We sell household appliances through general stores and want a robot vacuum cleaner for flats with hard floors and low carpet.
Our works moulds plastics and assembles by hand; motors, cells and electronic components are bought in.

1. Volume and cost: 50,000 a year, at a works cost of 45 dollars or less with battery, without dock and mop tank.
2. Size: the body passes between chair legs 360 mm apart and under furniture 90 mm off the floor. Soft sweeping parts may stand out.
3. Mass: 3.2 kg at most, without dirt or water.
4. Running time: 2 hours on a charge.
5. Travel: at least 0.25 m/s on low carpet, and over door sills up to 15 mm high.
6. Cleaning: at least 1 kPa of suction with the inlet shut. It also sweeps right up to a wall beside it.
7. Dirt: room for 320 ml, up to 0.3 kg, emptied without tools. The filter is washable.
8. Surroundings: it notices a touch of 6 N anywhere on its front half, and never drives down stairs.
9. Safety: IEC 60335 for household appliances. With the dirt container out, an 8 mm rod must not reach the fan. A 25 kg child may step on it without breaking it.
10. Our existing dock: two sprung contacts 71 mm apart, 122 mm ahead of the robot's centre, working 14 to 18 mm above the floor, at 19 V and 0.8 A.
11. Our existing mop tank, 180 ml: two pegs that need sockets 15 mm wide at the mouth and 9 mm deep, 130 mm apart, 83 mm behind the centre.
12. Service: the owner changes the battery with a screwdriver.
13. Works limits: the largest moulding press closes with 350 tonnes, and there is no soldering on the final line.

The designer's answer:

**What the brief loads onto the machine**

I book 2.8 kg for the robot. With 0.3 kg of dirt and 0.18 kg of water it weighs 3.28 kg, or 32 N. I take carpet drag as 15% of that, 4.8 N. On two 64 mm wheels this asks 2.4 N × 0.032 m = 0.077 N m each. The hard case is the child: up to 250 N over one wheel or over the nose.

**Five things that want the same 80 mm**

The body is round, 320 mm across and 80 mm high, so it can turn on the spot beside a wall. Two wheels stand on the centre line and a caster under the nose. From front to rear follow caster, battery, suction mouth, bin and fan.

| Choice | Taken | Rejected | Why it loses |
|---|---|---|---|
| Pick-up | Direct mouth, 66 mm wide, and two side brushes | Driven roller | A further motor and gearbox, against the cost aim |
| Finding its way | Gyroscope and wheel counts | Laser turret | About 20 mm more on top makes 100 mm. The body can't sink: the wheel hoods reach 67.3 mm under a deck whose underside is at 69.7 |
| Cells | Four in a 2 × 2 block, 36.8 mm square | Flat row | It needs at least 69 mm lengthwise; from the mouth's flare to the caster housing there are 62.6 |
| Bin | Central, lifted out from above | Drawer in the tail | 2.9 N of dirt 110 mm behind the axle takes 2.8 N off a caster that carries about 3 N. In the central bin it takes 0.6 N |

**Wheels that follow the floor**

Each gear case swings about its own motor's axis, 47.2 mm ahead of the axle, so the motor stays in place. A vertical slide would need guides on both sides of the wheel. The arm drops 25°, which is 47.2 × sin 25° = 20 mm.

A tension spring pulls a 28 mm horn with about 10 N: 10 × 28 / 47.2 = 6 N at the wheel. That is less than the weight on it, so the arm normally rests on its stop.

The motor gives 2.5 mN m. Three stages of 12:47 make 60:1, so 0.15 N m before losses and about 0.1 N m after them, against the 0.077 needed. At 520° a second the wheel runs 0.29 m/s. At the 0.35 N m peak, the last mesh carries 0.35 / 0.0141 = 25 N on a 4.3 mm face. With a form factor of 0.3 that is about 32 MPa, which an acetal pinion bears for short spells.

The steel axle runs in a sintered bush, 9.8 mm from the wheel's middle. Under 250 N it sees 250 × 9.8 / 11.9 mm³ = 206 MPa. The fourth screw of each wheel housing stands on a gusseted ear beside the arm's rest, where this load arrives.

**Air from mouth to grille**

The duct rises straight into the bin's overhanging front, through a foam gasket and a silicone flap. Air leaves through the mesh and a pleated PET filter, which can be washed. The fan lies behind.

A 40 mm impeller at 21,000 rpm has a tip speed of 44 m/s, and ½ρu² gives about 1.2 kPa. Six spokes cross the 24 mm port, and the largest circle between them is 7.2 mm.

Inside, the bin has about 460 ml. Filter tray, cover pocket, drafts and corners leave about 390.

**Brushes, bumper and edges**

Each brush turns at about 120 rpm through 46:1. The wheel drive's pinion and both compound gears serve here too, so three moulds make twelve of the sixteen gears. This is a cost choice.

The bumper slides 4 mm back against two steel leaves. Foam pads work two lever switches within 2.4 mm and absorb the rest. I estimate 5 N to trip. Three sensors look down through openings in the bumper's lower strip for edges; three more look ahead and to both sides through a dark window.

No sensor looks down at the tail, so the controller keeps the wheels on floor they have crossed. The robot backs at most half as far as the wheels have counted forwards since the last turn. After 200 mm it may back 100, and even with half the count lost to slip it has crossed those 100. Once set down, which the wheels' drop switches notice, it runs at least 250 mm forwards before its first turn and doesn't back until then, or it stops and waits. Half of that, 125 mm, is still more than the 110.5 + 9.5 = 120 mm from the centre to a tyre's outer face. The dock is the one exception, as the owner may have set the robot on it by hand. It leaves the dock backwards by 200 mm and may turn there, which takes the wheels up to 200 + 120 = 320 mm back over floor they may not have crossed, so the booklet asks for 1 m of level floor in front of the dock.

**Power and leads**

The pack holds 14.4 × 2.6 = 37 Wh. My average budget is 17 W, of which the fan takes 12. Limited peaks are 2 × 0.53 + 2 × 0.33 + 1 = 2.7 A before the logic, on 3 A plugs.

Motors and switches get their leads beforehand. Every unit then plugs into the main board, and the dock leads push onto the charging pads' tabs, so the final line needs no soldering iron. Leads lie in moulded forks along the sides. None goes to the upper shell, so no lead holds it once the bumper and its screws are off.

**What each family is made of**

At 50,000 a year moulds pay for nearly every plastic piece. None covers more than π × 16² = 804 cm²; at 0.35 t/cm² that needs 281 tonnes.

| Pieces | Material | Process, and what it asks |
|---|---|---|
| Chassis, shell, grille, lid, panel, bumper, wheel housings, sensor hoods | PC-ABS V0 | Injection moulding; drafted walls, slides for grille and bumper |
| Gear cases, scroll, impeller | PA6-GF30 | Injection moulding; stiff bearing seats |
| Gears | Acetal and PA6 | Injection moulding; unlike plastics in each mesh |
| Wheels, caster fork; caster roller | Acetal; PA6 | Injection moulding |
| Tyres, bumper band | TPU | Injection moulding; tyres over the wheels |
| Bin, cover, window, lenses, button | PC | Injection moulding |
| Bezel, handle, filter frames | ABS | Injection moulding; bezel then plated |
| Brush hubs | PP | Moulded over the bristle roots |
| Inlet lip, flap, button cap | Silicone | Pressed in heated moulds |
| Axles, caster stem | Steel C10C | Cold heading |
| Charging pads; bumper leaves | Brass; stainless spring steel | Stamping |
| Suspension springs | Spring steel | Coiled, with hooked ends |
| Seals, pads, washers | Foam, EPDM, felt | Die cutting |
| Circuit boards | FR4 | Etched, then reflow-soldered |

Motors, cells, switches, magnets, pins, bushes, bristles, filter media and screws are bought.

**Building it and opening it again**

1. Wheel drives, brush drives, fan, caster and bin are built aside.
2. All but the bin go into the open chassis, mostly from above; then the leads are laid.
3. The top, with the bin already in it, comes on as one unit and is held by eight screws from below.
4. The bumper slides on from the front and its lower strip is screwed to it.
5. Battery, hatch and brushes go in last, from below.

The owner undoes two screws, unplugs the pack through the hatch and changes it. The bin lifts out under the lid, against about 7 N of magnets.

**Check against the brief**

| Need | Verdict |
|---|---|
| 1 Cost | Not costed: a priced parts list with labour must show 45 dollars or less before release. No roller or turret, shared gears and brushed drive motors serve it |
| 2 Size | Met: about 322 mm over the bumper band, 80.2 mm over the button's rim, for gaps of 360 and 90 |
| 3 Mass | Met: 2.8 kg booked, 0.4 below the limit |
| 4 Two hours | To be tested. 37 / 17 = 2.2 h with a new pack; at rated drive load throughout, about 19 W before electronics, it falls just short, so the pack needs cells above 2.6 Ah unless a measured run on carpet draws less |
| 5 Speed | Met by calculation: 0.29 m/s, with 0.25 asked |
| 5 Sills | Missed on square edges, to be tested on bevelled ones. I expect a square 15 mm edge to stop it: the caster fork starts 4.7 mm up and its front rises at 70°. Ramps under the nose and ahead of the mouth, clear of the dock's contacts, the front edge sensor's view and the bristles' sweep, must lift caster and inlet frame over it; their slope, their drag on carpet and the tyres' grip on the edge need a trial |
| 6 Suction | To be tested: 1.2 kPa estimated |
| 6 Edges | To be tested. The bristles reach 163 mm sideways, about 2 mm past the band, so it must run touching the wall. Corners keep some dirt |
| 7 Dirt | Room met: about 390 ml for 320; no tools; washable filter. But 320 ml lie level about 56 mm up, over the inlet flap and nearly all of the mesh. The filter tray must reach about 6 mm further into the bin, past the pleated filter's frame, with mesh in the top of that part too. This costs about 23 ml and needs a trial with a full bin |
| 8 Touch | Missed at the flanks: the bumper does not move sideways, so a square side push goes unnoticed. Its guides and its flange, now 0.5 mm off the deck's edge, must let it give sideways too and trip a switch within 6 N, but not at the light rub of sweeping along a wall; this may take two more switches. Ahead, to be tested |
| 8 Stairs | Missed backwards; forwards, to be tested. Backwards it keeps to floor it has crossed, with half the count allowed for slip, except when it leaves the dock, where it relies on the owner keeping 1 m of level floor; as no sensor looks down at the tail, more slip than that would go unnoticed. Edge sensors behind both wheels must close these gaps |
| 9 IEC 60335 | To be tested. The main housings are V0. So are the sensor hoods, because they carry live boards and plain ABS would feed a flame there |
| 9 Rod | Met: gaps of 7.2 mm stop the 8 mm rod |
| 9 Child | To be tested, above all the housing screws |
| 10, 11 Dock and tank | Met: pads 71 mm apart and 122 ahead, faces 15.8 mm up, within 14 to 18; the charger gives the pack at most 16.8 × 0.58 = 9.7 W of the dock's 15.2; sockets 15 mm wide, 9 deep, 130 apart and 83 behind the centre |
| 12 Battery | Met: two screws and a plug |
| 13 Works | Met: 281 tonnes estimated of 350; plugged leads |

Two more points are open. Near a stall, traction pushes the wheel arm off its stop and lifts the body. With only 10.5 N on a wheel, against about 12 N at the booked mass, this starts at (47.2 × 10.5 − 28 × 10) / 32 = 6.7 N, or 0.21 N m, twice the rated torque. I have to work out, together with the ramps, whether the arm then trips its drop switch. And there is no separate stop button: the one button stops the drives through the controller, and only the main switch underneath cuts their supply. The test house must say whether IEC 60335 allows this when the controller fails; if not, the button must cut the supply itself.

I still have to put the sideways give of the bumper, the ramps at nose and mouth, the rear edge sensors and the deeper filter tray with its upper mesh into the model below. I won't release it for moulds until all are in, the bumper first.

design.py (build123d, millimetres) builds the pieces and their assembly, and ends with product, the parts list, where each made piece names the folder of its shop programs. Its other words: bodies: what moves as one, the first standing still; joins: how the copies of a body hold; joints: a tree, each at 0 in the pose drawn; stops: copies that meet at the end of a range; couples: gears, screws, belts and cables; followers: pushed along until they touch; rolls: how it runs on the floor; springs: their two ends; cables: drawn only; order: each copy with the way it comes from, and how far; show: about six seconds of the product at work; along: threaded on before the wire is fixed; bends: pressed aside as the other moves; limbs: a latch, tab or flap that bends as part of its piece; yearly: how many are made in a year; spec: the ratings, loads, sizes and flows of such a product; drives: what moves each axis; tools: tool points with their payload. Part 1 of 4:

FILE: design.py
"""The nose points to +y; sizes are given for the right side."""
import functools
import math

from build123d import *
from build123d import SkipClean


WALL, THIN, RIB, DRAFT, SLIGHT = 3.3, 2, 2.2, 1, 0.6  # walls of shells and of inner parts, ribs; draft, and that of ribs and bosses
GATE_POCKET = (6, 0.4)  # room in a recess for the gate's stub of the piece that lies in it
LEAD_IN = 0.3  # chamfer at the mouth of each seat
SIDES = {"right": 1, "left": -1}

# Body
BODY_R, HEIGHT = 160, 80
FLOOR_Z, NOSE_Z, SEAM_Z, DECK_Z = 11, 16, 30, 73
FLAT_R, SLOPE_R, SLOPE_Z, RIM_R, RIM_Z = 125, 148, 19, 157, 21
INNER_R, STEP_R, STEP_X, LEDGE_Z = 152, 145, 141, 23.5  # the body behind the bumper
SHELF_Z, SHELF_SHIFT = 70, 4.4  # the shelf on which the bumper's flange slides
RIDGE = [(159.3, 71, 30), (156.3, HEIGHT, 0.6), (155, HEIGHT, 0.6), (151, DECK_Z, 2)]  # r, z, rounding
RIDGE_CORE = [(155.7, 75.5), (154.7, 75.5)]
GAP_SLANT, SHELL_END_Y, BUMPER_END_Y = 27, -8.5, 1
NOSE_PAD_Y, NOSE_PAD_R, NOSE_START_Y, TAIL_Y, TAIL_R = 18, 90, 58, -108, 39.5
TOWERS = [(66, 116.5), (-66, 116.5), (76, 31), (-76, 31), (150, -15), (-150, -15), (68, -134), (-92, -119)]
TOWER_Z, TOWER_D, TOWER_BORE = 52, 9.5, 5.6
SOCKET_X, SOCKET_Y, SOCKET_D, SOCKET_DEPTH = 65, -83, 15, 9  # for the water tank's pegs
PAD_BLEND, DIMPLE_Y, DIMPLE_D, LABEL, SEAM_X, SEAM_W = 3, -23, 14, (64, 30, 0.3), 70, 0.8  # edge of the pads under tail and brushes; gate dimple in the label's recess; seams beside the inlet
ROCKER_X, ROCKER_Y, ROCKER_Z, ROCKER_RECESS = 91, -60.5, 17, (16, 21)
ROCKER_CUT = (8.5, 13.5)  # standard cut-out of a 15 x 10.5 rocker
REAR_RIBS, RING_RIB_R, RING_RIB_A, RIB_Z, DECK_RIB_Z = (222, 245, 270, 290, 320), 128, (213, 327), 29.5, 56
BAFFLE_Y, BAFFLE_T, FAN_LEAD_X = -70, 2.8, 91  # a wall keeps the exhaust from the electrics
SIDE_FORK, REAR_FORK, BRUSH_FORK, FORK_GAP, FORK_DEPTH = (66, 46, 60), (FAN_LEAD_X, -15, 44), (-8, 12, 46), 4.6, 7  # x, y and top of the forks that hold the leads
FLOOR_RIBS = [(71, -69, 71, 24), (71, -41.5, 153, -41.5), (71, -15, 97, -15), (71, 10, 97, 10), (34, 20, 75, 20), (46, 41, 76, 41), (76, 31, 76, 42), (16, 109, 63, 109),
              (62, 109, 62, 130), (112, -69, 112, -41.5), (132, -69, 132, -19.5), (84, -41.5, 84, 10), (139, -15, 150, -15), (82, -70, 82, -99), (106, -70, 106, -117), (106, -88, 131, -88),
              (53, -96, 85, -96), (30, -124, 30, -156)]
DECK_RIBS = [(98, -54, 147.5, -54), (132, -70, 132, -28), (112, -70, 112, -40), (82, -70, 82, -99), (106, -70, 106, -107), (30, -124, 30, -149), (58, -76, 58, -114)]

# Screws: diameter, length, head diameter and height, pilot, clearance, boss, depth of the pilot
BIG_D, BIG_L, BIG_HEAD, BIG_PILOT, BIG_CLEAR, BIG_BOSS, BIG_DEPTH = 2.6, 10, (4.9, 2.16), 2.05, 3, 5.6, 8.8
SMALL_D, SMALL_L, SMALL_HEAD, SMALL_PILOT, SMALL_CLEAR, SMALL_BOSS = 2.2, 6.5, (4.2, 1.83), 1.75, 2.6, 4.8

# Top
TOP_R, TOP_ROUND, SKIRT_Z, LID_END_Y, PANEL_END_Y = 146, 4, 73.4, 67.7, 69
LIP_Y, LIP_R, ARCH_R = -147.3, 50, 45
CHANNEL_Y, CHANNEL_DEPTH = 60.5, 1  # across the deck, under the lid's front edge
PANEL_SCREWS, PANEL_SCREW_Z = [(88, 92), (-88, 92), (35, 124), (-35, 124)], 71.2
BUTTON_Y, BEZEL_L, BEZEL_W, BEZEL_RIM = 103, 37, 18.2, 1.1
TACT_TRAVEL, BUTTON_PLAY, BUTTON_FLANGE, BUTTON_STEM = 0.25, 0.4, 1.2, 3  # the button lies on its switch, and its flange stops on the deck
CAP_D, CAP_TIP, CAP_SLEEVE = 5, 3, 3  # a soft tip of about 10 N/mm takes the button's overtravel
HINGE_X, HINGE_W, HINGE_SLOT_Y = 67, 9, (54, 94)
HINGE_Y, HINGE_Z, HINGE_PIN, NECK_R, NECK_T, NECK_FLANGE, LID_OPEN = 80, 74.5, 3.6, 12.7, 6.3, 2.1, 95
HINGE_FOOT = (46, 64)
STOP_REACH, STOP_H, STOP_W, STOP_SLOT_Y = (10, 15.6), 5, 2.5, 85.3  # lugs that meet the deck when the lid stands open
MAGNET_Y, MAGNET_D, MAGNET_H, MAGNET_SKIN = -134, 6, 3, 1.2

# Grille
GRILLE_ARC, GRILLE_TOP, GRILLE_T, GRILLE_LAP, GRILLE_ROUND = 61, 65, 1.5, 3, 3
VENT_D, VENT_END_D, VENT_PITCH, VENT_Z, VENT_ROWS, VENT_COLUMNS = 2, (1.2, 1.5, 1.75), 3.55, 36.5, 9, 46
VENT_SPLIT, VENT_SKIP = 35, 1.9  # a wider web where two slides meet
VENT_SIDES = 8
GRILLE_RIBS, GRILLE_START, GRILLE_SECTOR = (225, 255, 285, 315), 207, 6

# Bumper
BUMPER_WALL, FLANGE_R, FLANGE_Z, BUMPER_TRAVEL = 3.4, 146.5, SHELF_Z + 0.25, 4
INSET_END_Y, WINDOW_Z, WINDOW_T, BAND_Z, BAND_SUNK, BAND_PROUD = 9, (38.5, 62), 2, (30.5, 37), 1, 1.3
STRIP_R, STRIP_T, STRIP_BOSS_D, STRIP_BORE = 150, 2, 7, 4.6
BUMPER_BOSS_R, SIDE_BOSS_A, PUSHER_A, FRONT_BOSS_A, BUMPER_BOSS_D = 153.3, 15, 55, 63, 5.2
PORT_Z, FRONT_PORT, SIDE_PORT, POST_Z = (41, 59), (-16, 16), (78, 104), 42
SKIDS = [(5.5, 12.5, 153, 18.5, 25), (18.5, 25.5, 152, 14.5, 25), (72, 80, 153.3, 18.3, 25), (83.5, 88.2, 154.7, 16, 0), (88.8, 91.2, 154.7, 16, 0)]  # from, to, inner radius, lowest z, slant of the ends
LUG_X, LUG_Y = (142.8, 145.3), (10, 22)
WALL_NOTCHES = [(11, 25.5, 55), (30, 42, 57), (47.5, 67, 43), (84, 96, 57)]  # from, to, top
LEAF_T, LEAF_Z, LEAF_Y, LEAF_X, LEAF_KNEE_X, LEAF_L, LEAF_R = 0.3, (33, 35, 42), 130, (23, 31), 34, 38, 1.7
LEAF_SCREW_Y, LEAF_FOOT_Y, LEAF_PRELOAD = 135.5, 139, 7
BUMP_SWITCH_Z, PUSHER_PAD = 31, (6, 5, 6)  # a foam pad works each switch and takes the overtravel: width, height, thickness
PUSHER_REACH, PUSHER_GAP = 6.5, 7.3  # the pad's edge from the lever's hinge, and its face from the switch's holes: the switch trips within 2.4 of travel

# Underside
MOUTH_X, MOUTH_Y, MOUTH_FLARE, DUCT_Z, INLET_X, INLET_Y = 33, (13, 27), (39, 38, 21), 40, 30, (15.5, 24.5)
FRAME_OUTLINE, FRAME_T, WING_Z = [(36, -6, 8), (71, 41), (54.5, 41), (33, 11.8)], 2, 3.5
WING_RAMP = 6.5  # lifts the wings over a sill
FRAME_SCREWS = [(0, 4.5), (33, 4.5), (-33, 4.5), (53.5, 31), (-53.5, 31)]
BLADE_X, BLADE_Y, BLADE_Z, BLADE_FOOT_Y, BLADE_FOOT_T, BEAD = 31, (10.3, 11.8), 1, 7.3, 1.2, 1.4
HATCH_X, HATCH_Y, HATCH_SCREW, HATCH_CUP_D, HATCH_SEAT = 50, (43, 100), (30, 50), 8.4, 2.4
TONGUE_X, TONGUE_LAP, TONGUE_L, TONGUE_T = (13, 29), 1.6, 3.4, 1.6  # hook the front edge of the hatch
PAD_X, PAD_Y, PAD_W, PAD_T, PAD_TAB, PAD_TAB_H, PAD_EYE, PAD_SUNK = 35.5, 122, 18, 0.5, 5, 12.5, 1.2, 0.3
PAD_BARB, PAD_BLADE = 0.45, (2.8, 6.5)  # standard 2.8 x 0.5 tab for a push-on receptacle
CASTER_Y, CASTER_R, CASTER_ROOF_Z, CASTER_BOSS_Z, STEM_D = 121.5, 18.3, 27, 37, 5
STEM_COLLAR, STEM_RING, STEM_GROOVE_W = (8, 0.8), (4, 1), 1.6  # the O-ring clicks out over the boss, and a hand pulls the caster off for cleaning
ROLLER_R, ROLLER_W, ROLLER_PIN, ROLLER_PIN_L, TRAIL, FORK_Z, FORK_FOOT_R = 9, 16, 3, 24, 6, (4.7, 16.5, 19), 14
SENSOR_A, CLIFF_R, CELL_Y, LENS_W, LENS_Z, CLIFF_FIX = (36, 90, 144), 145.3, 4, 6.2, 20, (-2.5, 13)  # lamp and receiver each have a well and a lens
LENS_FLOOR, LENS_WEDGE = 1.5, 16  # the wedge crosses the two beams at the floor
WALL_SENSOR_R, WALL_SENSOR_Z, WALL_SENSOR_FIX = 133, 55, 10
TUNNEL_X, TUNNEL_Y, TUNNEL_W, HOOD_Z, HOOD_WALL, LEG_D, LEG_FOOT = (2.6, 19), 6.4, 4.2, 47.6, 1.3, 7.8, 2.4  # the wall sensor's hood

# Battery and boards
PACK_L, PACK_W, PACK_Y, PACK_Z, BAY_PLAY, BAY_WALL, PACK_LEAD_X = 69, 36.8, 75.5, 14.4, 0.9, 3, 24
PACK_SOCKET, PACK_SOCKET_Y, PACK_SOCKET_Z, CHIMNEY = (5.8, 10, 7), 83, 18, (42.6, 12, 44)  # a 3-way XH socket on the pack; outer face, width and top of its well
BOARD_T, BOARD_Y, BOARD_Z, BOARD_L, BOARD_W = 1.6, 75, 57.5, 104, 76
BOARD_SCREWS, BOARD_RESTS = [(x, y) for x in (31, -31) for y in (61, 90)], [(x, y) for x in (48, -48) for y in (41, 109)]
CLIFF_BOARD, WALL_BOARD, ENCODER_R = (-9.5, 3, 16.5), (-8, 18.5, 14), 14.5  # behind and ahead of the origin, half width
SWITCH_L, SWITCH_H, SWITCH_T, SWITCH_PITCH, SWITCH_HINGE, SWITCH_REACH, SWITCH_LIFT = 12.8, 6.5, 5.8, 6.5, (-5.4, 5.3), 10.8, 12.5
SWITCH_PRESSED, SWITCH_TAGS, SWITCH_PEG = 5.5, 5.08, 1.85  # pressed: the lever lies flat, past any operating point
TACT_W, TACT_H, TACT_BODY_H, TACT_D = 6, 5, 3.5, 3.5
SIDE_SOCKETS = {"switch": 43.5, "fan": 45, "wheel": 60.5, "brush": 74.5, "cliff": 94, "wall": 105}  # y of each plug at the main board's sides
FRONT_SOCKETS = {"battery": PACK_LEAD_X, "pads": -24, "cliff": -10, "wall": 10, "bump": 38}  # x of each plug at its front

# Gear trains
PINION_TEETH, GEAR_TEETH, BRUSH_TEETH, FINE, COARSE, SHIFT, BACKLASH = 12, 47, 36, 0.5, 0.6, 0.4, 0.1
FINE_CENTRES = FINE * (PINION_TEETH + GEAR_TEETH) / 2
AXLE_CENTRES = COARSE * (PINION_TEETH + GEAR_TEETH) / 2
BRUSH_CENTRES = COARSE * (PINION_TEETH + BRUSH_TEETH) / 2
CASE_T, CASE_H, CASE_WALL, GEAR_PLAY = 1.8, 16, 1.7, 0.65
STAGE_1, STAGE_2, STAGE_3 = (2.2, 5.2), (5.6, 9.1), (9.5, 13.8)  # each mesh's distance from the motor's face
PINION_TOP, PINION_CAP, SPIGOT_H = 7.1, 1.2, 3
GEAR_PIN, GEAR_PIN_L, GEAR_BORE, PRESS, LIGHT_PRESS = 2, 14, 2.1, 0.06, 0.02  # the light press is for stiff plastics, on knurled or captive pins
MOTOR_SHAFT, MOTOR_SHAFT_L, MOTOR_BOSS, MOTOR_SCREW_X, MOTOR_SCREW = 2, 10, 6.4, 8.5, (3, 5, (5.6, 2.4))
MOTOR_KNURL, MOTOR_THREAD_L = (3, 9.5), 4
WHEEL_MOTOR, BRUSH_MOTOR, FAN_MOTOR = (24.4, 30.8), (32, 19.5), (28, 26)  # diameter and length

# Wheel modules
WHEEL_R, WHEEL_W, WHEEL_X, WHEEL_WALL, TYRE_T, TREAD_BLOCKS, TREAD_DEPTH, TREAD_GAP = 32, 19, 110.5, 3, 4, 32, 1.5, 2
TYRE_KEYS = 8
CASE_X, PIVOT_Y, DROP = 121.5, 2 * FINE_CENTRES + AXLE_CENTRES, 25
CASE_SCREWS = [(x, s * y) for x, y in ((-36.3, 15.5), (-8, 13.6)) for s in (1, -1)]
SLEEVE_D, SLEEVE_L, TRUNNION_D, HORN_T, HORN_R, FIN_R, FIN_L = 28, 29.5, 6, 3.6, 28, 34.5, 11.5
AXLE_D, JOURNAL, AXLE_SEAT, AXLE_TIP, AXLE_Z, SEAT_L, BUSH_D, BUSH_L, BUSH_Z = 5, 4.95, 4, 3, (-17.5, -6.5, 12.5, 15.8), 7.5, 9, 8, -5.2
WELL_X, WELL_Y, CASE_WELL_X, CASE_WELL_Y, MOTOR_WELL_X, MOTOR_WELL_Y = (98.6, 122.6), (-34.2, 37.5), (120.9, 138.2), (-18.5, 56.2), 124.4, 62.3
MOTOR_HOOD_Z, CASE_HOOD_Z, HOUSING_SCREWS, EAR_T = 49, 53, [(91, 10), (112, -41.5), (108, 69.5), (143.7, -1)], 4  # the last screw stands beside the arm's rest
EAR_WAYS = (0, 90, 270, 180)  # from each screw toward the well
SPRING_X, SPRING_D, SPRING_WIRE, SPRING_COILS, SPRING_FREE = 135, 6.5, 0.8, 40, 51  # free length inside the hooks; 6 N at a wheel that carries 10.5, and 2 N at full drop
HORN_PEG, EYE_GROOVE = 3.2, (1.2, 0.8)  # the spring's eye lies in a groove of the horn's peg: width and depth
HOOK_THROAT, DROP_SWITCH_X, DROP_SWITCH_Z = 2.5, 106.5, 60
ENCODER_GAP, TERMINAL_X, DISC_D, DISC_T, DISC_GAP = 2.2, 9.5, 12, 3, 1.9

# Side brushes
BRUSH_X, BRUSH_Y, BRUSH_PAD_R, BRUSH_REACH, BRUSH_POSE = 87, 82, 21, 76, 107
HUB_R, HUB_Z, HUB_ARM_R, TUFT_ROOT, TUFT_TIP_W, TUFT_A = 11, (3.5, 7.4, 10.1), 21, (3.6, 2.4), 10, (0, 120, 240)
BRUSH_CASE_Z, BRUSH_TRAIN, BRUSH_SHAFT, BRUSH_HEX, BRUSH_NOSE, BRUSH_HEX_Z = 19.5, (150, 205, 265), 6, 4.8, 10, 6
BRUSH_SPIGOTS = ((-90, 60), (222, 332))  # arcs in the output's and the motor's lobe
BRUSH_EARS, BRUSH_CASE_SCREWS, BRUSH_MOTOR_TURN = [(-15, 25.5), (-39, 14), (-7, -18.5)], [(9.4, -11.7), (-28, 16.3)], 7

# Bin and filters
BAY_X, BAY_Y, BAY_ROUND, BAY_Z, NICHE_X, NICHE_Y, NICHE_Z = 71, (-69.5, 32.4), 12, 24, 82, (-48, 0), 34
BIN_X, BIN_Y, BIN_Z, BIN_ROUND, BIN_WALL, BIN_STEP_Y = 68, (-66.3, 30), (17.5, 65), 10, 2.2, 9
BIN_MAGNET, BIN_MAGNET_GAP = (17, -3), 0.8  # two pairs pull the bin onto the duct seal with about 7 N
BIN_GUIDES, BIN_BACKS, BIN_RAIL_X, GUIDE_Z = (-54, 10), 48, (44, 46.2), 60
FILTER_Y, FILTER_Z, FILTER_L, FILTER_H, FILTER_DEPTH, FILTER_WALL, FILTER_FLANGE, PLEATS = -66.5, 42, 108, 36, 14, 1.4, (2, 1), 33
PULL_TAB = (52, 42, 4.5)  # under the HEPA filter: width at its root and its tip, length
FILTER_PLAY, FILTER_BARB, MESH_BARB, HEPA_BARB = 0.12, 0.5, (-3.15, -3.7, -6), (-0.6, -1.1, -2.2)  # root, crest and toe of each barb
MESH_BARB_W, HEPA_BARB_W, HEPA_BARB_X, HEPA_INSIDE, HEPA_END = 20, 10, 25, 2.75, FILTER_WALL + 1 - FILTER_DEPTH
CLIP_Y, CLIP_W, CLIP_T, CLIP_Z, CLIP_KNEE_Z, CLIP_FLARE, SKIRT, COVER_PLAY = -24, 22, 1.5, 36.5, 42, 5, 2.4, 0.35  # a finger opens each clip with 7 N at its flared end
CATCH, BARB_W, BARB_H, BARB_Z = 1.4, 12, 5.5, 45
HANDLE_X, HANDLE_W, HANDLE_T, HANDLE_L, HANDLE_Y, HANDLE_Z, HANDLE_PIN_L = 50, 9, 4, 42, -22, 69.8, 16
POCKET_X, POCKET_Y, POCKET_DEPTH = 36, (-22, 8), 6
FLAP_Y, FLAP_T, FLAP_ROOT_T, FLAP_PEGS, FLAP_ROOT_Y, STUD_D, STUD_HEAD = (8.5, 26.3), 0.5, 1.6, (-24, 0, 24), 11.3, 2, (3.6, 0.8)
DUCT_SEAL, FILTER_SEAL, FAN_SEAL, COVER_SEAL, SQUEEZE = 4, 3, 4, 2, 0.7  # foam thickness, and what is left of it

# Fan
PORT_WALL_X, PLENUM_DEPTH, PORT_D, FAN_RISE, FAN_EAR = 58.3, 5.5, 24, 2.5, (41, -11.5)  # the fan's axis lies above the filter's
GUARD_SPOKES, GUARD_W = 6, 1.2  # spokes in the port keep a finger from the impeller when the bin is out
SCROLL_R, SCROLL_STEP, SCROLL_DEPTH, OUTLET = 23, 2.5, 20, (33, 12.2)  # inside at the top, and its growth each quarter turn; the outlet's end and the tongue's height
FAN_RELIEF_X, FAN_RELIEF = (-16, 18), 0.8  # floor and deck stand clear of the scroll, which floats on its mounts
IMPELLER_D, IMPELLER_T, BLADES, BLADE_H, BLADE_T, BLADE_SWEEP, IMPELLER_GAP = 40, 1.6, 9, 8.6, 1.3, (25, 40), 3  # about 1.2 kPa shut off, and 6 l/s at work
MOTOR_CUP = (37, 6)  # the motor stands forward in the plate, so that the scroll is deeper than the impeller
MOUNT_D, MOUNT_T, MOUNT_SQUEEZED, FAN_WASHER, MUFFLER, MUFFLER_AT = 12, 2, 1.6, (9, 3.2, 0.8), (28, 25, 10), (50, -96, 42.5)


def polar(r, angle):
    return r * math.cos(math.radians(angle)), r * math.sin(math.radians(angle))


def tan(angle):
    return math.tan(math.radians(angle))


def wall_r(z):
    """Radius of the outer wall at a height."""
    return BODY_R - (z - SEAM_Z) * (BODY_R - RIDGE[0][0]) / (RIDGE[0][1] - SEAM_Z)


def brush_train():
    """Centres of output gear, second gear, first gear and motor, from the brush's axis."""
    centres = [(0, 0)]
    for distance, angle in zip((BRUSH_CENTRES, FINE_CENTRES, FINE_CENTRES), BRUSH_TRAIN):
        centres.append(tuple(a + b for a, b in zip(centres[-1], polar(distance, angle))))
    return centres


# Worked out from the above
INSIDE_Z, UNDER_DECK_Z, UNDER_TOP_Z = FLOOR_Z + WALL, DECK_Z - WALL, HEIGHT - WALL
MOTOR_WELL_Z = WHEEL_R - SLEEVE_D / 2 - 1.7
WHEEL_TRAIN = [(-PIVOT_Y, 0), (-2 * FINE_CENTRES, 0), (-FINE_CENTRES, 0), (0, 0)]
BUMPER_BOSSES = [polar(BUMPER_BOSS_R, a) for a in (SIDE_BOSS_A, FRONT_BOSS_A, 180 - FRONT_BOSS_A, 180 - SIDE_BOSS_A)]
PUSHER_X, PUSHER_Y = polar(BUMPER_BOSS_R, PUSHER_A)
PADDLE_Y = PUSHER_Y - BUMPER_BOSS_D / 2 - 0.3
BUMP_SWITCH = (PUSHER_X + PUSHER_PAD[0] / 2 - PUSHER_REACH - SWITCH_HINGE[0], PADDLE_Y - PUSHER_PAD[2] - PUSHER_GAP)
DROP_SWITCH_Y = PIVOT_Y - polar(FIN_R, DROP)[1] - polar(HORN_T / 2, DROP)[0] + 0.1 - SWITCH_PRESSED  # pressed only near full drop, so a sill does not trip it
LEAF_RUN = (BUMPER_BOSSES[1][0] - LEAF_KNEE_X, BUMPER_BOSSES[1][1] - LEAF_Y)
LEAF_ANGLE = math.degrees(math.atan2(LEAF_RUN[1], LEAF_RUN[0]) - math.asin((BUMPER_BOSS_D / 2 + LEAF_T) / math.hypot(*LEAF_RUN)))
ANCHOR_Y, SPRING_Z = CASE_WELL_Y[0], WHEEL_R + HORN_R
SPRING_Y = ANCHOR_Y - HOOK_THROAT
SPRING_L = PIVOT_Y + HORN_PEG / 2 - EYE_GROOVE[1] - SPRING_Y  # from the throat of the hook to the root of the peg's groove
CASE_SCREW_Z, HUB_SCREW_Z = CASE_H - CASE_T - 0.1, BRUSH_HEX_Z - 1.3
DISC_Z = WHEEL_MOTOR[1] + ENCODER_GAP + BOARD_T + DISC_GAP + DISC_T
BIN_STEP_Z, BIN_RIM_Z = DUCT_Z + SQUEEZE * DUCT_SEAL, BIN_Z[1] - SQUEEZE * COVER_SEAL
SHOULDER_Z = UNDER_TOP_Z - BEZEL_RIM
BUTTON_Z = SHOULDER_Z - BUTTON_PLAY - BUTTON_FLANGE
BUTTON_TRAVEL, TACT_Z = round(BUTTON_Z - DECK_Z, 2), BOARD_Z + BOARD_T + TACT_H
STEM_RING_Z = CASTER_BOSS_Z + STEM_GROOVE_W / 2
FILTER_FACE = 2 * FILTER_FLANGE[1]
PORT_WALL_Y = FILTER_Y - FILTER_FACE - SQUEEZE * FILTER_SEAL
SCROLL_Y = PORT_WALL_Y - PLENUM_DEPTH - THIN - SQUEEZE * FAN_SEAL
FAN_PLATE_Y = SCROLL_Y - THIN - SCROLL_DEPTH
CLIFF_BOARD_Z, PACK_TOP_Z = SEAM_Z + 1.2, PACK_Z + PACK_W
BOARD_FRONT, SOCKET_Z = BOARD_Y + BOARD_W / 2, BOARD_Z + BOARD_T + 2.5
CUT, KEEP = Mode.SUBTRACT, Mode.INTERSECT
UP = (Align.CENTER, Align.CENTER, Align.MIN)


# Sketches and drafted features that the pieces share

def rect(x0, x1, y0, y1, r=0):
    with BuildSketch() as sketch:
        with Locations(((x0 + x1) / 2, (y0 + y1) / 2)):
            Rectangle(abs(x1 - x0), abs(y1 - y0))
        if r:
            fillet(sketch.vertices(), r)
    return sketch.sketch


def centred(length, width, r=0):
    return rect(-length / 2, length / 2, -width / 2, width / 2, r)


def stadium(length, width):
    with BuildSketch() as sketch:
        SlotOverall(length, width)
    return sketch.sketch


def outline(points):
    """A closed outline; a third number rounds that corner."""
    with BuildSketch() as sketch:
        Polygon(*[p[:2] for p in points], align=None)
        for p in points:
            if len(p) > 2:
                fillet(sketch.vertices().sort_by_distance((*p[:2], 0))[0], p[2])
    return sketch.sketch


def sector(r0, r1, a0, a1):
    with BuildSketch() as sketch:
        with BuildLine():
            for r in (r0, r1):
                ThreePointArc(polar(r, a0), polar(r, (a0 + a1) / 2), polar(r, a1))
            for a in (a0, a1):
                Line(polar(r0, a), polar(r1, a))
        make_face()
    return sketch.sketch


def prism(sketch, root, tip, taper=DRAFT):
    """The sketch at height root, narrowing toward tip, which may lie above or below."""
    way = (0, 0, math.copysign(1, tip - root))
    with BuildPart() as feature:
        extrude(sketch, abs(tip - root), dir=way)
        if taper:
            draft([f for f in feature.faces() if abs(f.normal_at().Z) < 0.5], Plane((0, 0, 0), z_dir=way), taper)
    return feature.part.moved(Location((0, 0, root)))


def rib(x0, y0, x1, y1, root, tip, thickness=RIB):
    wall = prism(rect(0, math.hypot(x1 - x0, y1 - y0), -thickness / 2, thickness / 2), root, tip, SLIGHT)
    return wall.moved(Location((x0, y0, 0), (0, 0, math.degrees(math.atan2(y1 - y0, x1 - x0)))))


def block(x0, x1, y0, y1, z0, z1):
    return prism(rect(x0, x1, y0, y1), min(z0, z1), max(z0, z1), 0)


def turned(points):
    """A profile of (r, z) revolved about z, with its seam toward the rear."""
    with BuildPart() as feature:
        with BuildSketch(Plane((0, 0, 0), x_dir=(0, -1, 0), z_dir=(-1, 0, 0))):
            add(outline(points))
        revolve(axis=Axis.Z)
    return feature.part


def peg(d, root, tip, taper=SLIGHT):
    """A round boss or core pin, d across at its tip."""
    return turned([(0, root), (d / 2 + abs(tip - root) * tan(taper), root), (d / 2, tip), (0, tip)])


def bore(d, z0, z1):
    return peg(d, z0, z1, 0)


def lead_in(d, mouth, way, size=LEAD_IN):
    """The chamfer of a hole that runs from its mouth up (1) or down (-1)."""
    return turned([(0, mouth - way * 0.1), (d / 2 + size + 0.1, mouth - way * 0.1), (d / 2 - 0.1, mouth + way * (size + 0.1)), (0, mouth + way * (size + 0.1))])


def lead_slot(gap, top, depth=FORK_DEPTH):
    return prism(centred(gap + 0.5, 6), top + 0.5, top - depth, 3)


def lead_fork(root, top):
    """Two prongs that grip the leads which run between them along y."""
    with BuildPart() as fork:
        add(prism(centred(FORK_GAP + 5, 1.8 + 2 * (top - root) * tan(SLIGHT)), root, top, SLIGHT))
        add(lead_slot(FORK_GAP, top), mode=CUT)
    return fork.part


def gate_pocket(y0, y1, z0, z1):
    return block(-GATE_POCKET[0] / 2, GATE_POCKET[0] / 2, y0, y1, z0, z1)


def both(x, y):
    return (x, y), (-x, y)


def along_x(y, z):
    return Location(Plane((0, y, z), x_dir=(0, 1, 0), z_dir=(1, 0, 0)))


def along_y(x, z):
    return Location(Plane((x, 0, z), x_dir=(-1, 0, 0), z_dir=(0, 1, 0)))


def radial(r, angle, z=0):
    """A place at radius r whose x points outward."""
    return Location((*polar(r, angle), z), (0, 0, angle))


def placed(part, *places):
    return [part.moved(place if isinstance(place, Location) else Location(place)) for place in places]


def mirrored(part, plane=Plane.YZ):
    with BuildPart() as other:
        add(part)
        mirror(about=plane, mode=Mode.REPLACE)
    return other.part


def pair(part):
    return [part, mirrored(part)]


def front_half(y_rim, root, tip):
    """All that lies ahead of the two slanted gaps, which meet the rim at y_rim."""
    far, near = BODY_R + 20, STEP_X - 4
    y_far, y_near = (y_rim + (BODY_R - x) * tan(GAP_SLANT) for x in (far, near))
    return prism(outline([(far, y_far), (far, far), (-far, far), (-far, y_far), (-near, y_near), (near, y_near)]), root, tip, SLIGHT)


# Chassis

def pad_under(r, top, slant):
    """A round pad with a blended edge, level with the floor."""
    return turned([(0, top), (r + (top - FLOOR_Z) * tan(slant), top), (r, FLOOR_Z, PAD_BLEND), (0, FLOOR_Z)])


@functools.cache
def belly():
    """The underside: a flat floor that slopes up to the rim, stepped under the nose, with a pad at each brush."""
    with BuildPart() as relief:
        add(prism(rect(-190, 190, NOSE_START_Y, 190), FLOOR_Z - 1, NOSE_Z, 50))
        with Locations((0, NOSE_PAD_Y)):
            add(peg(2 * NOSE_PAD_R - 4, NOSE_Z + 1, FLOOR_Z - 2, 45), mode=CUT)
    with BuildPart() as body:
        add(turned([(0, FLOOR_Z), (FLAT_R, FLOOR_Z), (SLOPE_R + 1, SLOPE_Z + 0.35), (175, SLOPE_Z + 0.35), (175, 90), (0, 90)]))
        add(relief.part, mode=CUT)
        with Locations(*both(BRUSH_X, BRUSH_Y)):
            add(pad_under(BRUSH_PAD_R, RIM_Z, 38))
    return body.part


@functools.cache
def chassis_skin():
    with BuildPart() as relief:  # room for the bumper's lower strip
        add(turned([(STEP_R - 0.3, 9), (STEP_R + 0.3, LEDGE_Z), (INNER_R - 1.5, LEDGE_Z), (INNER_R + 0.75, SEAM_Z + 3.25), (INNER_R + 0.75, 91), (176, 91), (176, 9)]))
        add(pair(prism(rect(STEP_X - 0.2, 170, -20, 60), 9, LEDGE_Z)))
        add(front_half(SHELL_END_Y - 0.2, 10, 92), mode=KEEP)
    with BuildPart() as skin:
        add(turned([(0, 9), (SLOPE_R - 1, 9), (SLOPE_R + 0.2, RIM_Z), (RIM_R, RIM_Z), (BODY_R + 1, SEAM_Z + 3), (BODY_R + 1, 80), (0, 80)]))
        add(belly(), mode=KEEP)
        with Locations((0, TAIL_Y)):
            add(pad_under(TAIL_R, RIM_Z + 1, 30))
        add(relief.part, mode=CUT)
        with Locations(*[radial(CLIFF_R, a) for a in SENSOR_A]):  # the cliff sensors' sockets stand out under the bumper
            add(prism(centred(LENS_W + 3.6, 2 * CELL_Y + LENS_W + 3.8, 2), SEAM_Z + 1, SLOPE_Z - 0.3, SLIGHT))
    return skin.part


@functools.cache
def chassis_room():
    ledge = LEDGE_Z + WALL
    with BuildPart() as front_wall:
        add(turned([(STEP_R - WALL - 0.3, 9), (STEP_R - WALL + 0.3, ledge), (INNER_R - WALL - 0.9, ledge), (INNER_R - WALL + 0.9, SEAM_Z + 4), (176, SEAM_Z + 4), (176, 9)]))
        add(pair(prism(rect(STEP_X - WALL - 1.2, 170, -20, 60), 9, ledge)))
        add(front_half(SHELL_END_Y - 3, 10, 40), mode=KEEP)
    with BuildPart() as room:
        add(turned([(0, 9), (SLOPE_R - WALL - 0.5, 9), (SLOPE_R - WALL + 0.7, RIM_Z + WALL), (RIM_R - 1.7, RIM_Z + WALL), (BODY_R - WALL + 0.7, SEAM_Z + 2), (0, SEAM_Z + 2)]))
        with Locations((0, 0, WALL)):
            add(belly(), mode=KEEP)
        with Locations((0, TAIL_Y)):
            add(peg(2 * TAIL_R - 3, RIM_Z + WALL + 1, INSIDE_Z, 30))
        add(front_wall.part, mode=CUT)
    return room.part


def hatch_outline(grow):
    with BuildSketch() as sketch:
        add(rect(-HATCH_X - grow, HATCH_X + grow, HATCH_Y[0] - grow, HATCH_Y[1] + grow, 3 + grow))
        with Locations((0, NOSE_PAD_Y)):
            Circle(NOSE_PAD_R - 2 + grow, mode=KEEP)
    return sketch.sketch


def battery_bay(wall):
    x, y = PACK_L / 2 + BAY_PLAY + wall, PACK_W / 2 + BAY_PLAY + wall
    return prism(rect(-x, x, PACK_Y - y, PACK_Y + y, 1 + wall), FLOOR_Z + 1, PACK_TOP_Z + wall, SLIGHT)


def chimney(wall):
    """A well at the pack's end for its socket and lead, so that the pack is unplugged through the hatch."""
    x, width, top = CHIMNEY
    return prism(rect(PACK_L / 2 - 1 + wall, x + wall, PACK_SOCKET_Y - width / 2 - wall, PACK_SOCKET_Y + width / 2 + wall), FLOOR_Z + 1, top, SLIGHT)


def chimney_mouth():
    """The bay's wall is cut back over the well, so that the lead's plug passes."""
    _, width, top = CHIMNEY
    return prism(rect(PACK_L / 2 - 0.9, PACK_L / 2 + BAY_PLAY + BAY_WALL + 1.5, PACK_SOCKET_Y - width / 2 + 0.2, PACK_SOCKET_Y + width / 2 - 0.2), PACK_TOP_Z + BAY_WALL + 0.5, top, SLIGHT)


def tongue_way():
    """A window in the floor for each tongue of the hatch, and room behind it to draw the tongue out."""
    x, seat, edge = (TONGUE_X[0] - 0.3, TONGUE_X[1] + 0.3), FLOOR_Z + THIN, HATCH_Y[1] + 0.3
    return [*pair(block(*x, edge, edge + TONGUE_L + 0.3, seat, seat + 2 * WALL)), *pair(block(*x, edge - TONGUE_LAP - TONGUE_L - 2, edge, seat - 1, seat + TONGUE_T + 0.5))]


def bin_back():
    """A post with a lead-in that presses the bin back onto the filter seal."""
    face = BIN_STEP_Y - 0.53
    with BuildPart() as post:
        add(prism(rect(*BIN_RAIL_X, face, face + 5), FLOOR_Z + 1, SEAM_Z))
        add(prism(rect(BIN_RAIL_X[0] - 5, BIN_RAIL_X[1] + 5, face - 6, face + 2), SEAM_Z + 0.5, SEAM_Z - 4, 25), mode=CUT)
    return post.part


def duct(wall):
    """The suction mouth and its rising duct."""
    flare_x, flare_y, flare_z = MOUTH_FLARE
    x, rear, front = MOUTH_X + wall, MOUTH_Y[0] - wall, MOUTH_Y[1] + wall
    with BuildPart() as way:
        with BuildSketch(Plane.XY.offset(FLOOR_Z - 1 + wall)):
            add(outline([(x + 0.5, rear - 0.3), (flare_x + wall, flare_y + wall), (-flare_x - wall, flare_y + wall), (-x - 0.5, rear - 0.3)]))
        for z, less in ((flare_z + wall / 2, 0), (DUCT_Z - THIN + wall, 0.3)):
            with BuildSketch(Plane.XY.offset(z)):
                add(outline([(x - less, rear + less), (x - less, front - less), (less - x, front - less), (less - x, rear + less)]))
        loft(ruled=True)
    return way.part


def wheel_opening():
    with BuildPart() as opening:
        add(prism(rect(*WELL_X, *WELL_Y, 1), FLOOR_Z - 1, WHEEL_R + 1, SLIGHT))
        add(prism(rect(*CASE_WELL_X, *CASE_WELL_Y, 1), FLOOR_Z - 1, WHEEL_R + 1, SLIGHT))
    return opening.part


def saddles():
    """Seats of a wheel arm's sleeve and trunnion, half in the chassis and half in the housing."""
    with BuildPart() as seats:
        with Locations(along_x(PIVOT_Y, WHEEL_R)):
            add(bore(SLEEVE_D, WELL_X[0] - 6, WELL_X[0] + 2))
            add(bore(TRUNNION_D + 0.25, CASE_WELL_X[1] - 2, CASE_WELL_X[1] + 3.2))
    return seats.part


def strip_notches():
    """Where the bumper's screw bosses pass through the chassis rim."""
    slot = prism(stadium(STRIP_BOSS_D + BUMPER_TRAVEL + 1.6, STRIP_BOSS_D + 1.4), LEDGE_Z - 0.5, SEAM_Z + 1, 3)
    return [slot.moved(Location((x, y - BUMPER_TRAVEL / 2, 0), (0, 0, 90))) for x, y in BUMPER_BOSSES]


def lens_sockets():
    """Two wells for each cliff sensor; the black wall between them keeps the lamp's light from the receiver."""
    return placed(prism(centred(LENS_W + 0.5, LENS_W + 0.5, 1), CLIFF_BOARD_Z + 0.5, NOSE_Z - 2, SLIGHT), *lens_places())


def lens_places():
    return [radial(CLIFF_R, a) * Location((0, 0, 0), (0, 0, turn)) * Location((0, CELL_Y)) for a in SENSOR_A for turn in (0, 180)]


def switch_seat(root, seat):
    """Two posts with pegs for a microswitch's holes."""
    return [part for feature in (peg(3.8, root, seat), bore(SWITCH_PEG, seat, seat + SWITCH_T)) for part in placed(feature, *both(SWITCH_PITCH / 2, 0))]


def chassis_side():
    """What stands on each side of the floor."""
    with BuildPart() as side:
        add(prism(rect(WELL_X[0] - WALL, MOTOR_WELL_X + THIN, WELL_Y[0] - WALL, MOTOR_WELL_Y + WALL, 3), FLOOR_Z + 1, WHEEL_R, SLIGHT))  # wall of the wheel well
        add(prism(rect(CASE_WELL_X[0], CASE_WELL_X[1] + 2.3, CASE_WELL_Y[0] - WALL, CASE_WELL_Y[1] + 2.3, 3), FLOOR_Z + 1, WHEEL_R, SLIGHT))
        with Locations(*HOUSING_SCREWS):
            add(peg(BIG_BOSS, FLOOR_Z + 1, WHEEL_R + 1))
        for (x, y), way in zip(HOUSING_SCREWS, EAR_WAYS):  # a web ties each boss to the well
            with Locations(Location((x, y, 0), (0, 0, way))):
                add(rib(1.5, 0, 5, 0, FLOOR_Z + 1, WHEEL_R - 0.3, WALL))
        add(rib(HOUSING_SCREWS[3][0], HOUSING_SCREWS[3][1], INNER_R - 2, HOUSING_SCREWS[3][1], FLOOR_Z + 1, RIB_Z, BAFFLE_T))
        for (x, y, top), turn in ((SIDE_FORK, 90), (REAR_FORK, 0)):
            with Locations(Location((x, y, 0), (0, 0, turn))):
                add(lead_fork(FLOOR_Z + 1, top))
        with Locations(BIN_MAGNET):
            add(peg(MAGNET_D + 3.4, FLOOR_Z + 1, BIN_Z[0] - BIN_MAGNET_GAP / 2))
        with Locations(*[(BRUSH_X + x, BRUSH_Y + y) for x, y in BRUSH_EARS]):
            add(peg(BIG_BOSS, FLOOR_Z + 1, BRUSH_CASE_Z + CASE_H - CASE_T))
        with Locations((SOCKET_X, SOCKET_Y)):
            add(peg(SOCKET_D + 2 * THIN - 0.3, FLOOR_Z + 1, FLOOR_Z + SOCKET_DEPTH + THIN, DRAFT))
        with Locations(HATCH_SCREW):
            add(peg(HATCH_CUP_D + 4.4, FLOOR_Z + 1, FLOOR_Z + 6.5))
            add([peg(BIG_BOSS, FLOOR_Z + 1, FLOOR_Z + BIG_L + 4.5), rib(0, 1.5, 0, 4.5, FLOOR_Z + 1, FLOOR_Z + BIG_L + 4.2, WALL + 0.5)])
        with Locations((sum(LEAF_X) / 2, LEAF_SCREW_Y)):
            add(peg(SMALL_BOSS, NOSE_Z + 1, LEAF_Z[0]))
        add(prism(rect(LEAF_X[1] - 3, LEAF_X[1] - 0.5, LEAF_Y - 5, LEAF_Y + 0.15), NOSE_Z + 1, LEAF_Z[2], SLIGHT))  # backs the bumper leaf
        with Locations(BUMP_SWITCH):
            add(switch_seat(FLOOR_Z + 1, BUMP_SWITCH_Z))
        back = PORT_WALL_Y - THIN  # seat of the port wall
        add(prism(rect(PORT_WALL_X - 3.5, PORT_WALL_X - 1.3, back - 3.2, back + 0.1), FLOOR_Z + 1, FILTER_Z, SLIGHT))
        add(prism(rect(PORT_WALL_X - 12, PORT_WALL_X + 2, PORT_WALL_Y, PORT_WALL_Y + 1.8), FLOOR_Z + 1, BIN_Z[0] + 2, SLIGHT))
        add(prism(rect(PORT_WALL_X + 0.05, PORT_WALL_X + 2, back - 1, PORT_WALL_Y + 1), FLOOR_Z + 1, BIN_Z[0] + 2, SLIGHT))
        add(prism(rect(*BIN_RAIL_X, BIN_Y[0] + 6, BIN_STEP_Y - 3), FLOOR_Z + 1, BIN_Z[0], SLIGHT))  # the bin stands here
        add(bin_back())
        with Locations(*[p for p in BOARD_RESTS if p[0] > 0]):
            add(prism(centred(7, 2.4), FLOOR_Z + 1, BOARD_Z, SLIGHT))
            add(prism(centred(2.4, 7), FLOOR_Z + 1, BOARD_Z - 3, SLIGHT))
    return side.part


def chassis_side_cuts():
    with BuildPart() as cuts:
        add(wheel_opening())
        add(prism(rect(WELL_X[0] + 0.4, MOTOR_WELL_X, WELL_Y[1] - 5, MOTOR_WELL_Y), WHEEL_R + 1, MOTOR_WELL_Z, SLIGHT))
        add(saddles())
        with Locations(*HOUSING_SCREWS):
            add(bore(BIG_PILOT, WHEEL_R + EAR_T - BIG_L - 0.8, WHEEL_R + 3))
        with Locations(BIN_MAGNET):
            add(bore(MAGNET_D + 0.2, BIN_Z[0] - BIN_MAGNET_GAP / 2 - MAGNET_H, BIN_Z[0]))
        add(block(SEAM_X - SEAM_W / 2, SEAM_X + SEAM_W / 2, FRAME_OUTLINE[1][1], NOSE_START_Y - 1, FLOOR_Z - 1, FLOOR_Z + SEAM_W / 2))
        with Locations(*[(BRUSH_X + x, BRUSH_Y + y) for x, y in BRUSH_EARS]):
            add(bore(BIG_PILOT, WHEEL_R + 1 - BIG_DEPTH, WHEEL_R + 3))
        with Locations((BRUSH_X, BRUSH_Y)):
            add(bore(BRUSH_NOSE + 0.5, FLOOR_Z - 1, INSIDE_Z + 1))
        with Locations((SOCKET_X, SOCKET_Y)):
            add(peg(SOCKET_D - 0.3, FLOOR_Z - 1, FLOOR_Z + SOCKET_DEPTH, DRAFT))
        with Locations(HATCH_SCREW):
            add(peg(HATCH_CUP_D + 0.5, FLOOR_Z, FLOOR_Z + 4.3, DRAFT))
            add(bore(BIG_PILOT, FLOOR_Z, FLOOR_Z + BIG_L + 3.2))
        with Locations((sum(LEAF_X) / 2, LEAF_SCREW_Y)):
            add(bore(SMALL_PILOT, LEAF_Z[0] - SMALL_L - 1, LEAF_Z[0] + 1))
        with Locations((PAD_X, PAD_Y)):
            add(prism(centred(PAD_W + 2, PAD_W + 3, 1), NOSE_Z - 0.5, NOSE_Z + PAD_SUNK, 0))
        for s in (1, -1):
            with Locations((PAD_X, PAD_Y + s * (PAD_W / 2 - 0.2))):
                add(prism(centred(PAD_TAB + 0.2, 1.3), NOSE_Z, NOSE_Z + WALL + 1, 0))
        add(block(LUG_X[0] - 0.35, LUG_X[1] + 0.35, LUG_Y[0] - BUMPER_TRAVEL, LUG_Y[1], LEDGE_Z - 0.5, LEDGE_Z + WALL + 0.5))  # guides and stops the bumper
    return cuts.part

def floor_ribs():
    """Ribs of the floor, lowered where the bin's well stands over them."""
    with BuildPart() as side:
        add([rib(*ends, FLOOR_Z + 1, RIB_Z) for ends in FLOOR_RIBS] + [rib(PORT_WALL_X + 1.5, BAFFLE_Y, 142, BAFFLE_Y, FLOOR_Z + 1, RIB_Z + 0.3, BAFFLE_T)])
        add(prism(rect(-5, BAY_X + WALL + 0.3, BAY_Y[0] - WALL - 1, BAY_Y[1] + WALL + 0.5), SEAM_Z + 1, BAY_Z - 0.3), mode=CUT)
    rear = [rib(*polar(RING_RIB_R, a), *polar(BODY_R - 1.2, a), FLOOR_Z + 1, RIB_Z - 3) for a in REAR_RIBS]
    stays = [rib(*polar(BODY_R - 7, a), *polar(BODY_R - GRILLE_T - 0.05, a), RIM_Z + 1, SEAM_Z + 3) for a in GRILLE_RIBS]  # back the grille's lower edge
    return [*pair(side.part), *rear, *stays, prism(sector(RING_RIB_R - RIB / 2, RING_RIB_R + RIB / 2, *RING_RIB_A), FLOOR_Z + 1, RIB_Z - 2.5, SLIGHT)]


def sensor_posts():
    return [radial(CLIFF_R, a) * Location((CLIFF_FIX[0], s * CLIFF_FIX[1])) for a in SENSOR_A for s in (1, -1)]


def chassis_fittings():
    """What stands on the floor about the middle."""
    sockets = [radial(CLIFF_R, a) for a in SENSOR_A]
    wall_x, wall_y = MUFFLER_AT[0] + MUFFLER[2], MUFFLER_AT[1]
    return [
        *placed(peg(TOWER_D, FLOOR_Z + 1, TOWER_Z), *TOWERS),
        *placed(peg(TOWER_D - 0.6, TOWER_Z, TOWER_Z + 2), *TOWERS[2:4]),  # these two locate the shell
        prism(hatch_outline(2.3), FLOOR_Z + 1, FLOOR_Z + THIN + WALL, 0), battery_bay(BAY_WALL), chimney(THIN), duct(THIN),
        *placed(peg(SMALL_BOSS, PACK_TOP_Z + 1, BOARD_Z), *BOARD_SCREWS),
        rib(-6, PACK_Y + PACK_W / 2 + 1.5, 6, PACK_Y + PACK_W / 2 + 1.5, PACK_TOP_Z + 1, BOARD_Z),  # backs the button
        *placed(peg(2 * (CASTER_R + 0.6 + THIN), FLOOR_Z + 1, SEAM_Z - 0.3), (0, CASTER_Y)),
        *placed(peg(STEM_D + 4.4, CASTER_ROOF_Z + 1, CASTER_BOSS_Z), (0, CASTER_Y)),
        *placed(peg(SMALL_BOSS, FLOOR_Z + 1, BIN_Z[0] - 0.4), *FRAME_SCREWS),
        *placed(prism(centred(ROCKER_RECESS[0] + 2 * THIN, ROCKER_RECESS[1] + 2 * THIN, 3), FLOOR_Z + 1, ROCKER_Z + 1.5), (ROCKER_X, ROCKER_Y)),
        prism(rect(wall_x - 0.15, wall_x + RIB, wall_y - 16.5, wall_y + 2), FLOOR_Z + 1, MUFFLER_AT[2] + 8, SLIGHT),  # carries the exhaust foam
        *placed(prism(centred(LENS_W + 4.2, 2 * CELL_Y + LENS_W + 4.4, 2), FLOOR_Z + 1, SEAM_Z, SLIGHT), *sockets),
        *placed(prism(centred(LENS_W + 2.6, 2), SEAM_Z - 1, CLIFF_BOARD_Z - 0.1, SLIGHT), *sockets),  # the light barrier reaches the board
        *placed(rib(CLIFF_FIX[0], -CLIFF_FIX[1], CLIFF_FIX[0], CLIFF_FIX[1], FLOOR_Z + 1, RIB_Z), *sockets),
        *placed(peg(BIG_BOSS, FLOOR_Z + 1, CLIFF_BOARD_Z), *sensor_posts()),
    ]


def fan_room():
    return block(*FAN_RELIEF_X, FAN_PLATE_Y - THIN - 1, SCROLL_Y + 1, INSIDE_Z - FAN_RELIEF, UNDER_DECK_Z + FAN_RELIEF)


def chassis_cuts():
    return [
        *pair(chassis_side_cuts()), battery_bay(0), chimney(0), chimney_mouth(), duct(0), fan_room(), *strip_notches(), *lens_sockets(), *tongue_way(),
        prism(hatch_outline(0.3), FLOOR_Z - 1, FLOOR_Z + THIN, 0), gate_pocket(HATCH_Y[0] - 0.3 - GATE_POCKET[1], HATCH_Y[0], FLOOR_Z - 1, FLOOR_Z + THIN),
        prism(rect(-INLET_X, INLET_X, *INLET_Y, 2), DUCT_Z - THIN - 1, DUCT_Z + 1, 0),
        block(-BLADE_X - 0.1, BLADE_X + 0.1, BLADE_FOOT_Y - 0.05, BLADE_FOOT_Y + BEAD + 0.05, FLOOR_Z - 1, FLOOR_Z + BEAD),  # keys the lip
        *placed(peg(TOWER_BORE, FLOOR_Z - 1, TOWER_Z - WALL), *TOWERS), *placed(bore(BIG_CLEAR, TOWER_Z - WALL - 1, TOWER_Z + 1), *TOWERS),
        *placed(peg(BIG_BOSS + 0.25, TOWER_Z + 3, TOWER_Z, 8), *TOWERS[2:4]),
        *placed(bore(SMALL_PILOT, PACK_TOP_Z + 0.9, BOARD_Z + 1), *BOARD_SCREWS),
        *placed(peg(2 * (CASTER_R + 0.6), FLOOR_Z - 1, CASTER_ROOF_Z), (0, CASTER_Y)),
        *placed(bore(STEM_D + 0.2, CASTER_ROOF_Z - 1, CASTER_BOSS_Z + 1), (0, CASTER_Y)), *placed(lead_in(STEM_D + 0.2, CASTER_ROOF_Z, 1, 2 * LEAD_IN), (0, CASTER_Y)),
        *placed(lead_slot(2.2, RIB_Z + 0.3, 4.5), (-FAN_LEAD_X, BAFFLE_Y)),  # grips the fan's lead below the shell's half of the baffle
        *placed(prism(centred(*LABEL[:2], 3), FLOOR_Z - 1, FLOOR_Z + LABEL[2], 0), (0, DIMPLE_Y)), *placed(peg(DIMPLE_D / 2, FLOOR_Z + 0.1, FLOOR_Z + 1, 77), (0, DIMPLE_Y)),
        *placed(bore(SMALL_PILOT, FLOOR_Z - 1, BIN_Z[0] - 1.4), *FRAME_SCREWS),
        *placed(prism(centred(*ROCKER_RECESS, 1), FLOOR_Z - 1, ROCKER_Z), (ROCKER_X, ROCKER_Y)),
        *placed(prism(centred(*ROCKER_CUT), ROCKER_Z - 1, ROCKER_Z + 3, 0), (ROCKER_X, ROCKER_Y)),
        *placed(bore(BIG_PILOT, CLIFF_BOARD_Z + BOARD_T + LEG_FOOT - BIG_L - 0.6, CLIFF_BOARD_Z + 1), *sensor_posts()),
    ]


def make_chassis():
    with BuildPart() as chassis:
        add(bore(2 * BODY_R + 10, FLOOR_Z - 2, SEAM_Z))
        add(chassis_room(), mode=CUT)
        add([*pair(chassis_side()), *floor_ribs(), *chassis_fittings()])
        add(chassis_skin(), mode=KEEP)
        add(chassis_cuts(), mode=CUT)
    return chassis.part


def make_battery_hatch():
    with BuildPart() as hatch:
        extrude(hatch_outline(0), THIN)
        add(pair(block(*TONGUE_X, HATCH_Y[1] - TONGUE_LAP, HATCH_Y[1] + TONGUE_L, THIN, THIN + TONGUE_T)))
        with Locations(*both(*HATCH_SCREW)):
            add(peg(HATCH_CUP_D, 1, 4.3, DRAFT))
            add([peg(BIG_HEAD[0] + 0.5, -1, HATCH_SEAT, DRAFT), bore(BIG_CLEAR, 2, 5)], mode=CUT)
    return hatch.part


def make_inlet_frame():
    tip, root = FRAME_OUTLINE[2:]
    half = FRAME_OUTLINE + [(BLADE_X + 0.2, root[1]), (BLADE_X + 0.2, BLADE_Y[0])]
    with BuildPart() as frame:
        add(prism(outline(half + [(-x, *rest) for x, *rest in half[::-1]]), 0, -FRAME_T, 3))
        add(pair(prism(outline([(root[0] + 0.3, root[1] - 0.1), (root[0] + 1.9, root[1] - 1.3), (tip[0] + 1.5, tip[1] - 1.9), (tip[0] - 0.1, tip[1] - 0.7)]), -1, WING_Z - FLOOR_Z)))  # guide wings
        with BuildSketch(Plane.YZ):
            add(outline([(tip[1] - WING_RAMP, WING_Z - FLOOR_Z - 0.1), (tip[1] + 1, WING_Z - FLOOR_Z - 0.1), (tip[1] + 1, -FRAME_T), (tip[1] - 0.5, -FRAME_T)]))
        extrude(amount=BODY_R, both=True, mode=CUT)
        add(block(-BLADE_X - 0.2, BLADE_X + 0.2, BLADE_FOOT_Y - 0.2, BLADE_Y[1], 0.2 - BLADE_FOOT_T, 1), mode=CUT)  # squeezes the lip's foot
        with Locations(*FRAME_SCREWS):
            add(bore(SMALL_CLEAR, -FRAME_T - 1, 1), mode=CUT)
    return frame.part


def make_inlet_lip():
    low = BLADE_Z - FLOOR_Z
    with BuildPart() as lip:
        with BuildSketch(Plane.YZ):
            add(outline([(BLADE_FOOT_Y + BEAD, 0), (BLADE_FOOT_Y + BEAD, BEAD), (BLADE_FOOT_Y, BEAD), (BLADE_FOOT_Y, -BLADE_FOOT_T),
                         (BLADE_Y[0], -BLADE_FOOT_T), (BLADE_Y[0] + 0.3, low), (BLADE_Y[1] - 0.3, low), (BLADE_Y[1], 0)]))
        extrude(amount=BLADE_X, both=True)
    return lip.part


def pad_tab():
    """Half outline of a charging pad's barbed tab: across, and height above the pad's face."""
    shoulder, blade, neck = WALL - PAD_SUNK + PAD_T + 0.05, PAD_BLADE[0] / 2, PAD_TAB_H - PAD_BLADE[1]
    return [(PAD_TAB / 2, 2 * PAD_T), (PAD_TAB / 2, shoulder), (PAD_TAB / 2 + PAD_BARB, shoulder), (PAD_TAB / 2 + PAD_BARB, shoulder + 0.6),
            (blade, neck), (blade, PAD_TAB_H - 0.8), (blade - 0.3, PAD_TAB_H)]


def make_charging_pad():
    edge = PAD_W / 2 - 2 * PAD_T
    with BuildPart() as pad:
        with BuildSketch(Plane.YZ):
            with Locations((edge, 2 * PAD_T)):
                add(sector(PAD_T, 2 * PAD_T, -90, 0))
        extrude(amount=PAD_TAB / 2, both=True)
        with BuildSketch(Plane.XZ.offset(-PAD_W / 2)):
            add(outline(pad_tab() + [(-x, z) for x, z in pad_tab()[::-1]]))
            with Locations((0, PAD_TAB_H - 2)):
                Circle(PAD_EYE / 2, mode=CUT)  # the receptacle clicks in here
        extrude(amount=PAD_T)
        mirror(about=Plane.XZ)
        extrude(centred(PAD_W, 2 * edge, 1), PAD_T)
    return pad.part


def make_cliff_sensor_lens():
    """A cup for the lamp or the receiver; +y points away from the other one."""
    top, half = CLIFF_BOARD_Z - 0.15, LENS_W / 2
    with BuildPart() as cell:
        add(prism(centred(LENS_W - 2, LENS_W - 2, 0.5), top + 0.5, LENS_Z, SLIGHT))
        with Locations(Location((0, 0, LENS_Z + LENS_FLOOR), (-LENS_WEDGE, 0, 0))):
            add(block(-LENS_W, LENS_W, -LENS_W, LENS_W, -LENS_W, 0), mode=CUT)
    with BuildPart() as lens:
        add([prism(centred(LENS_W + 0.2, LENS_W + 0.2, 1), SEAM_Z, end, SLIGHT) for end in (LENS_Z, top)])
        add(prism(rect(-half - 0.9, half + 0.9, 0.7 - half, half + 1.5, 0.5), SEAM_Z, top, 0))  # captive under the board; it goes in one way only
        add(cell.part, mode=CUT)
    return lens.part


def make_sensor_hood():
    """Stands on the cliff sensor's board and carries the wall sensor's, which roofs a black tunnel each for lamp and receiver."""
    top, floor, foot = WALL_SENSOR_Z - BOARD_T, HOOD_Z + HOOD_WALL, CLIFF_BOARD_Z + BOARD_T
    back, inner, outer = TUNNEL_X[0] - HOOD_WALL, TUNNEL_Y - TUNNEL_W / 2, TUNNEL_Y + TUNNEL_W / 2
    with BuildPart() as hood:
        add(prism(rect(back, TUNNEL_X[1], inner - HOOD_WALL, outer + HOOD_WALL), HOOD_Z, top, SLIGHT))
        add(block(back, TUNNEL_X[1] / 2, 0, inner, HOOD_Z, floor))
        with Locations((0, WALL_SENSOR_FIX)):
            add(peg(SMALL_BOSS, HOOD_Z, top))
            add(bore(SMALL_PILOT, HOOD_Z - 1, top - HOOD_WALL), mode=CUT)
        with Locations((CLIFF_R + CLIFF_FIX[0] - WALL_SENSOR_R, CLIFF_FIX[1])):
            add(turned([(0, foot), (LEG_D / 2, foot), (LEG_D / 2 + 0.2, HOOD_Z), (LEG_D / 2 + 0.1, top), (0, top)]))
            add([peg(BIG_HEAD[0] + 0.3, top + 1, foot + LEG_FOOT), bore(BIG_CLEAR, foot - 1, top)], mode=CUT)
        add(prism(rect(TUNNEL_X[0], TUNNEL_X[1] + 1, inner, outer), top + 0.5, floor, SLIGHT), mode=CUT)
        mirror(about=Plane.XZ)
        with Locations((0, WALL_SENSOR_FIX)):
            add(peg(SMALL_CLEAR - 0.5, top, top + 2.2, 2))
        with Locations((0, -WALL_SENSOR_FIX)):
            add(bore(SMALL_PILOT, HOOD_Z - 1, top + 1), mode=CUT)
    return hood.part
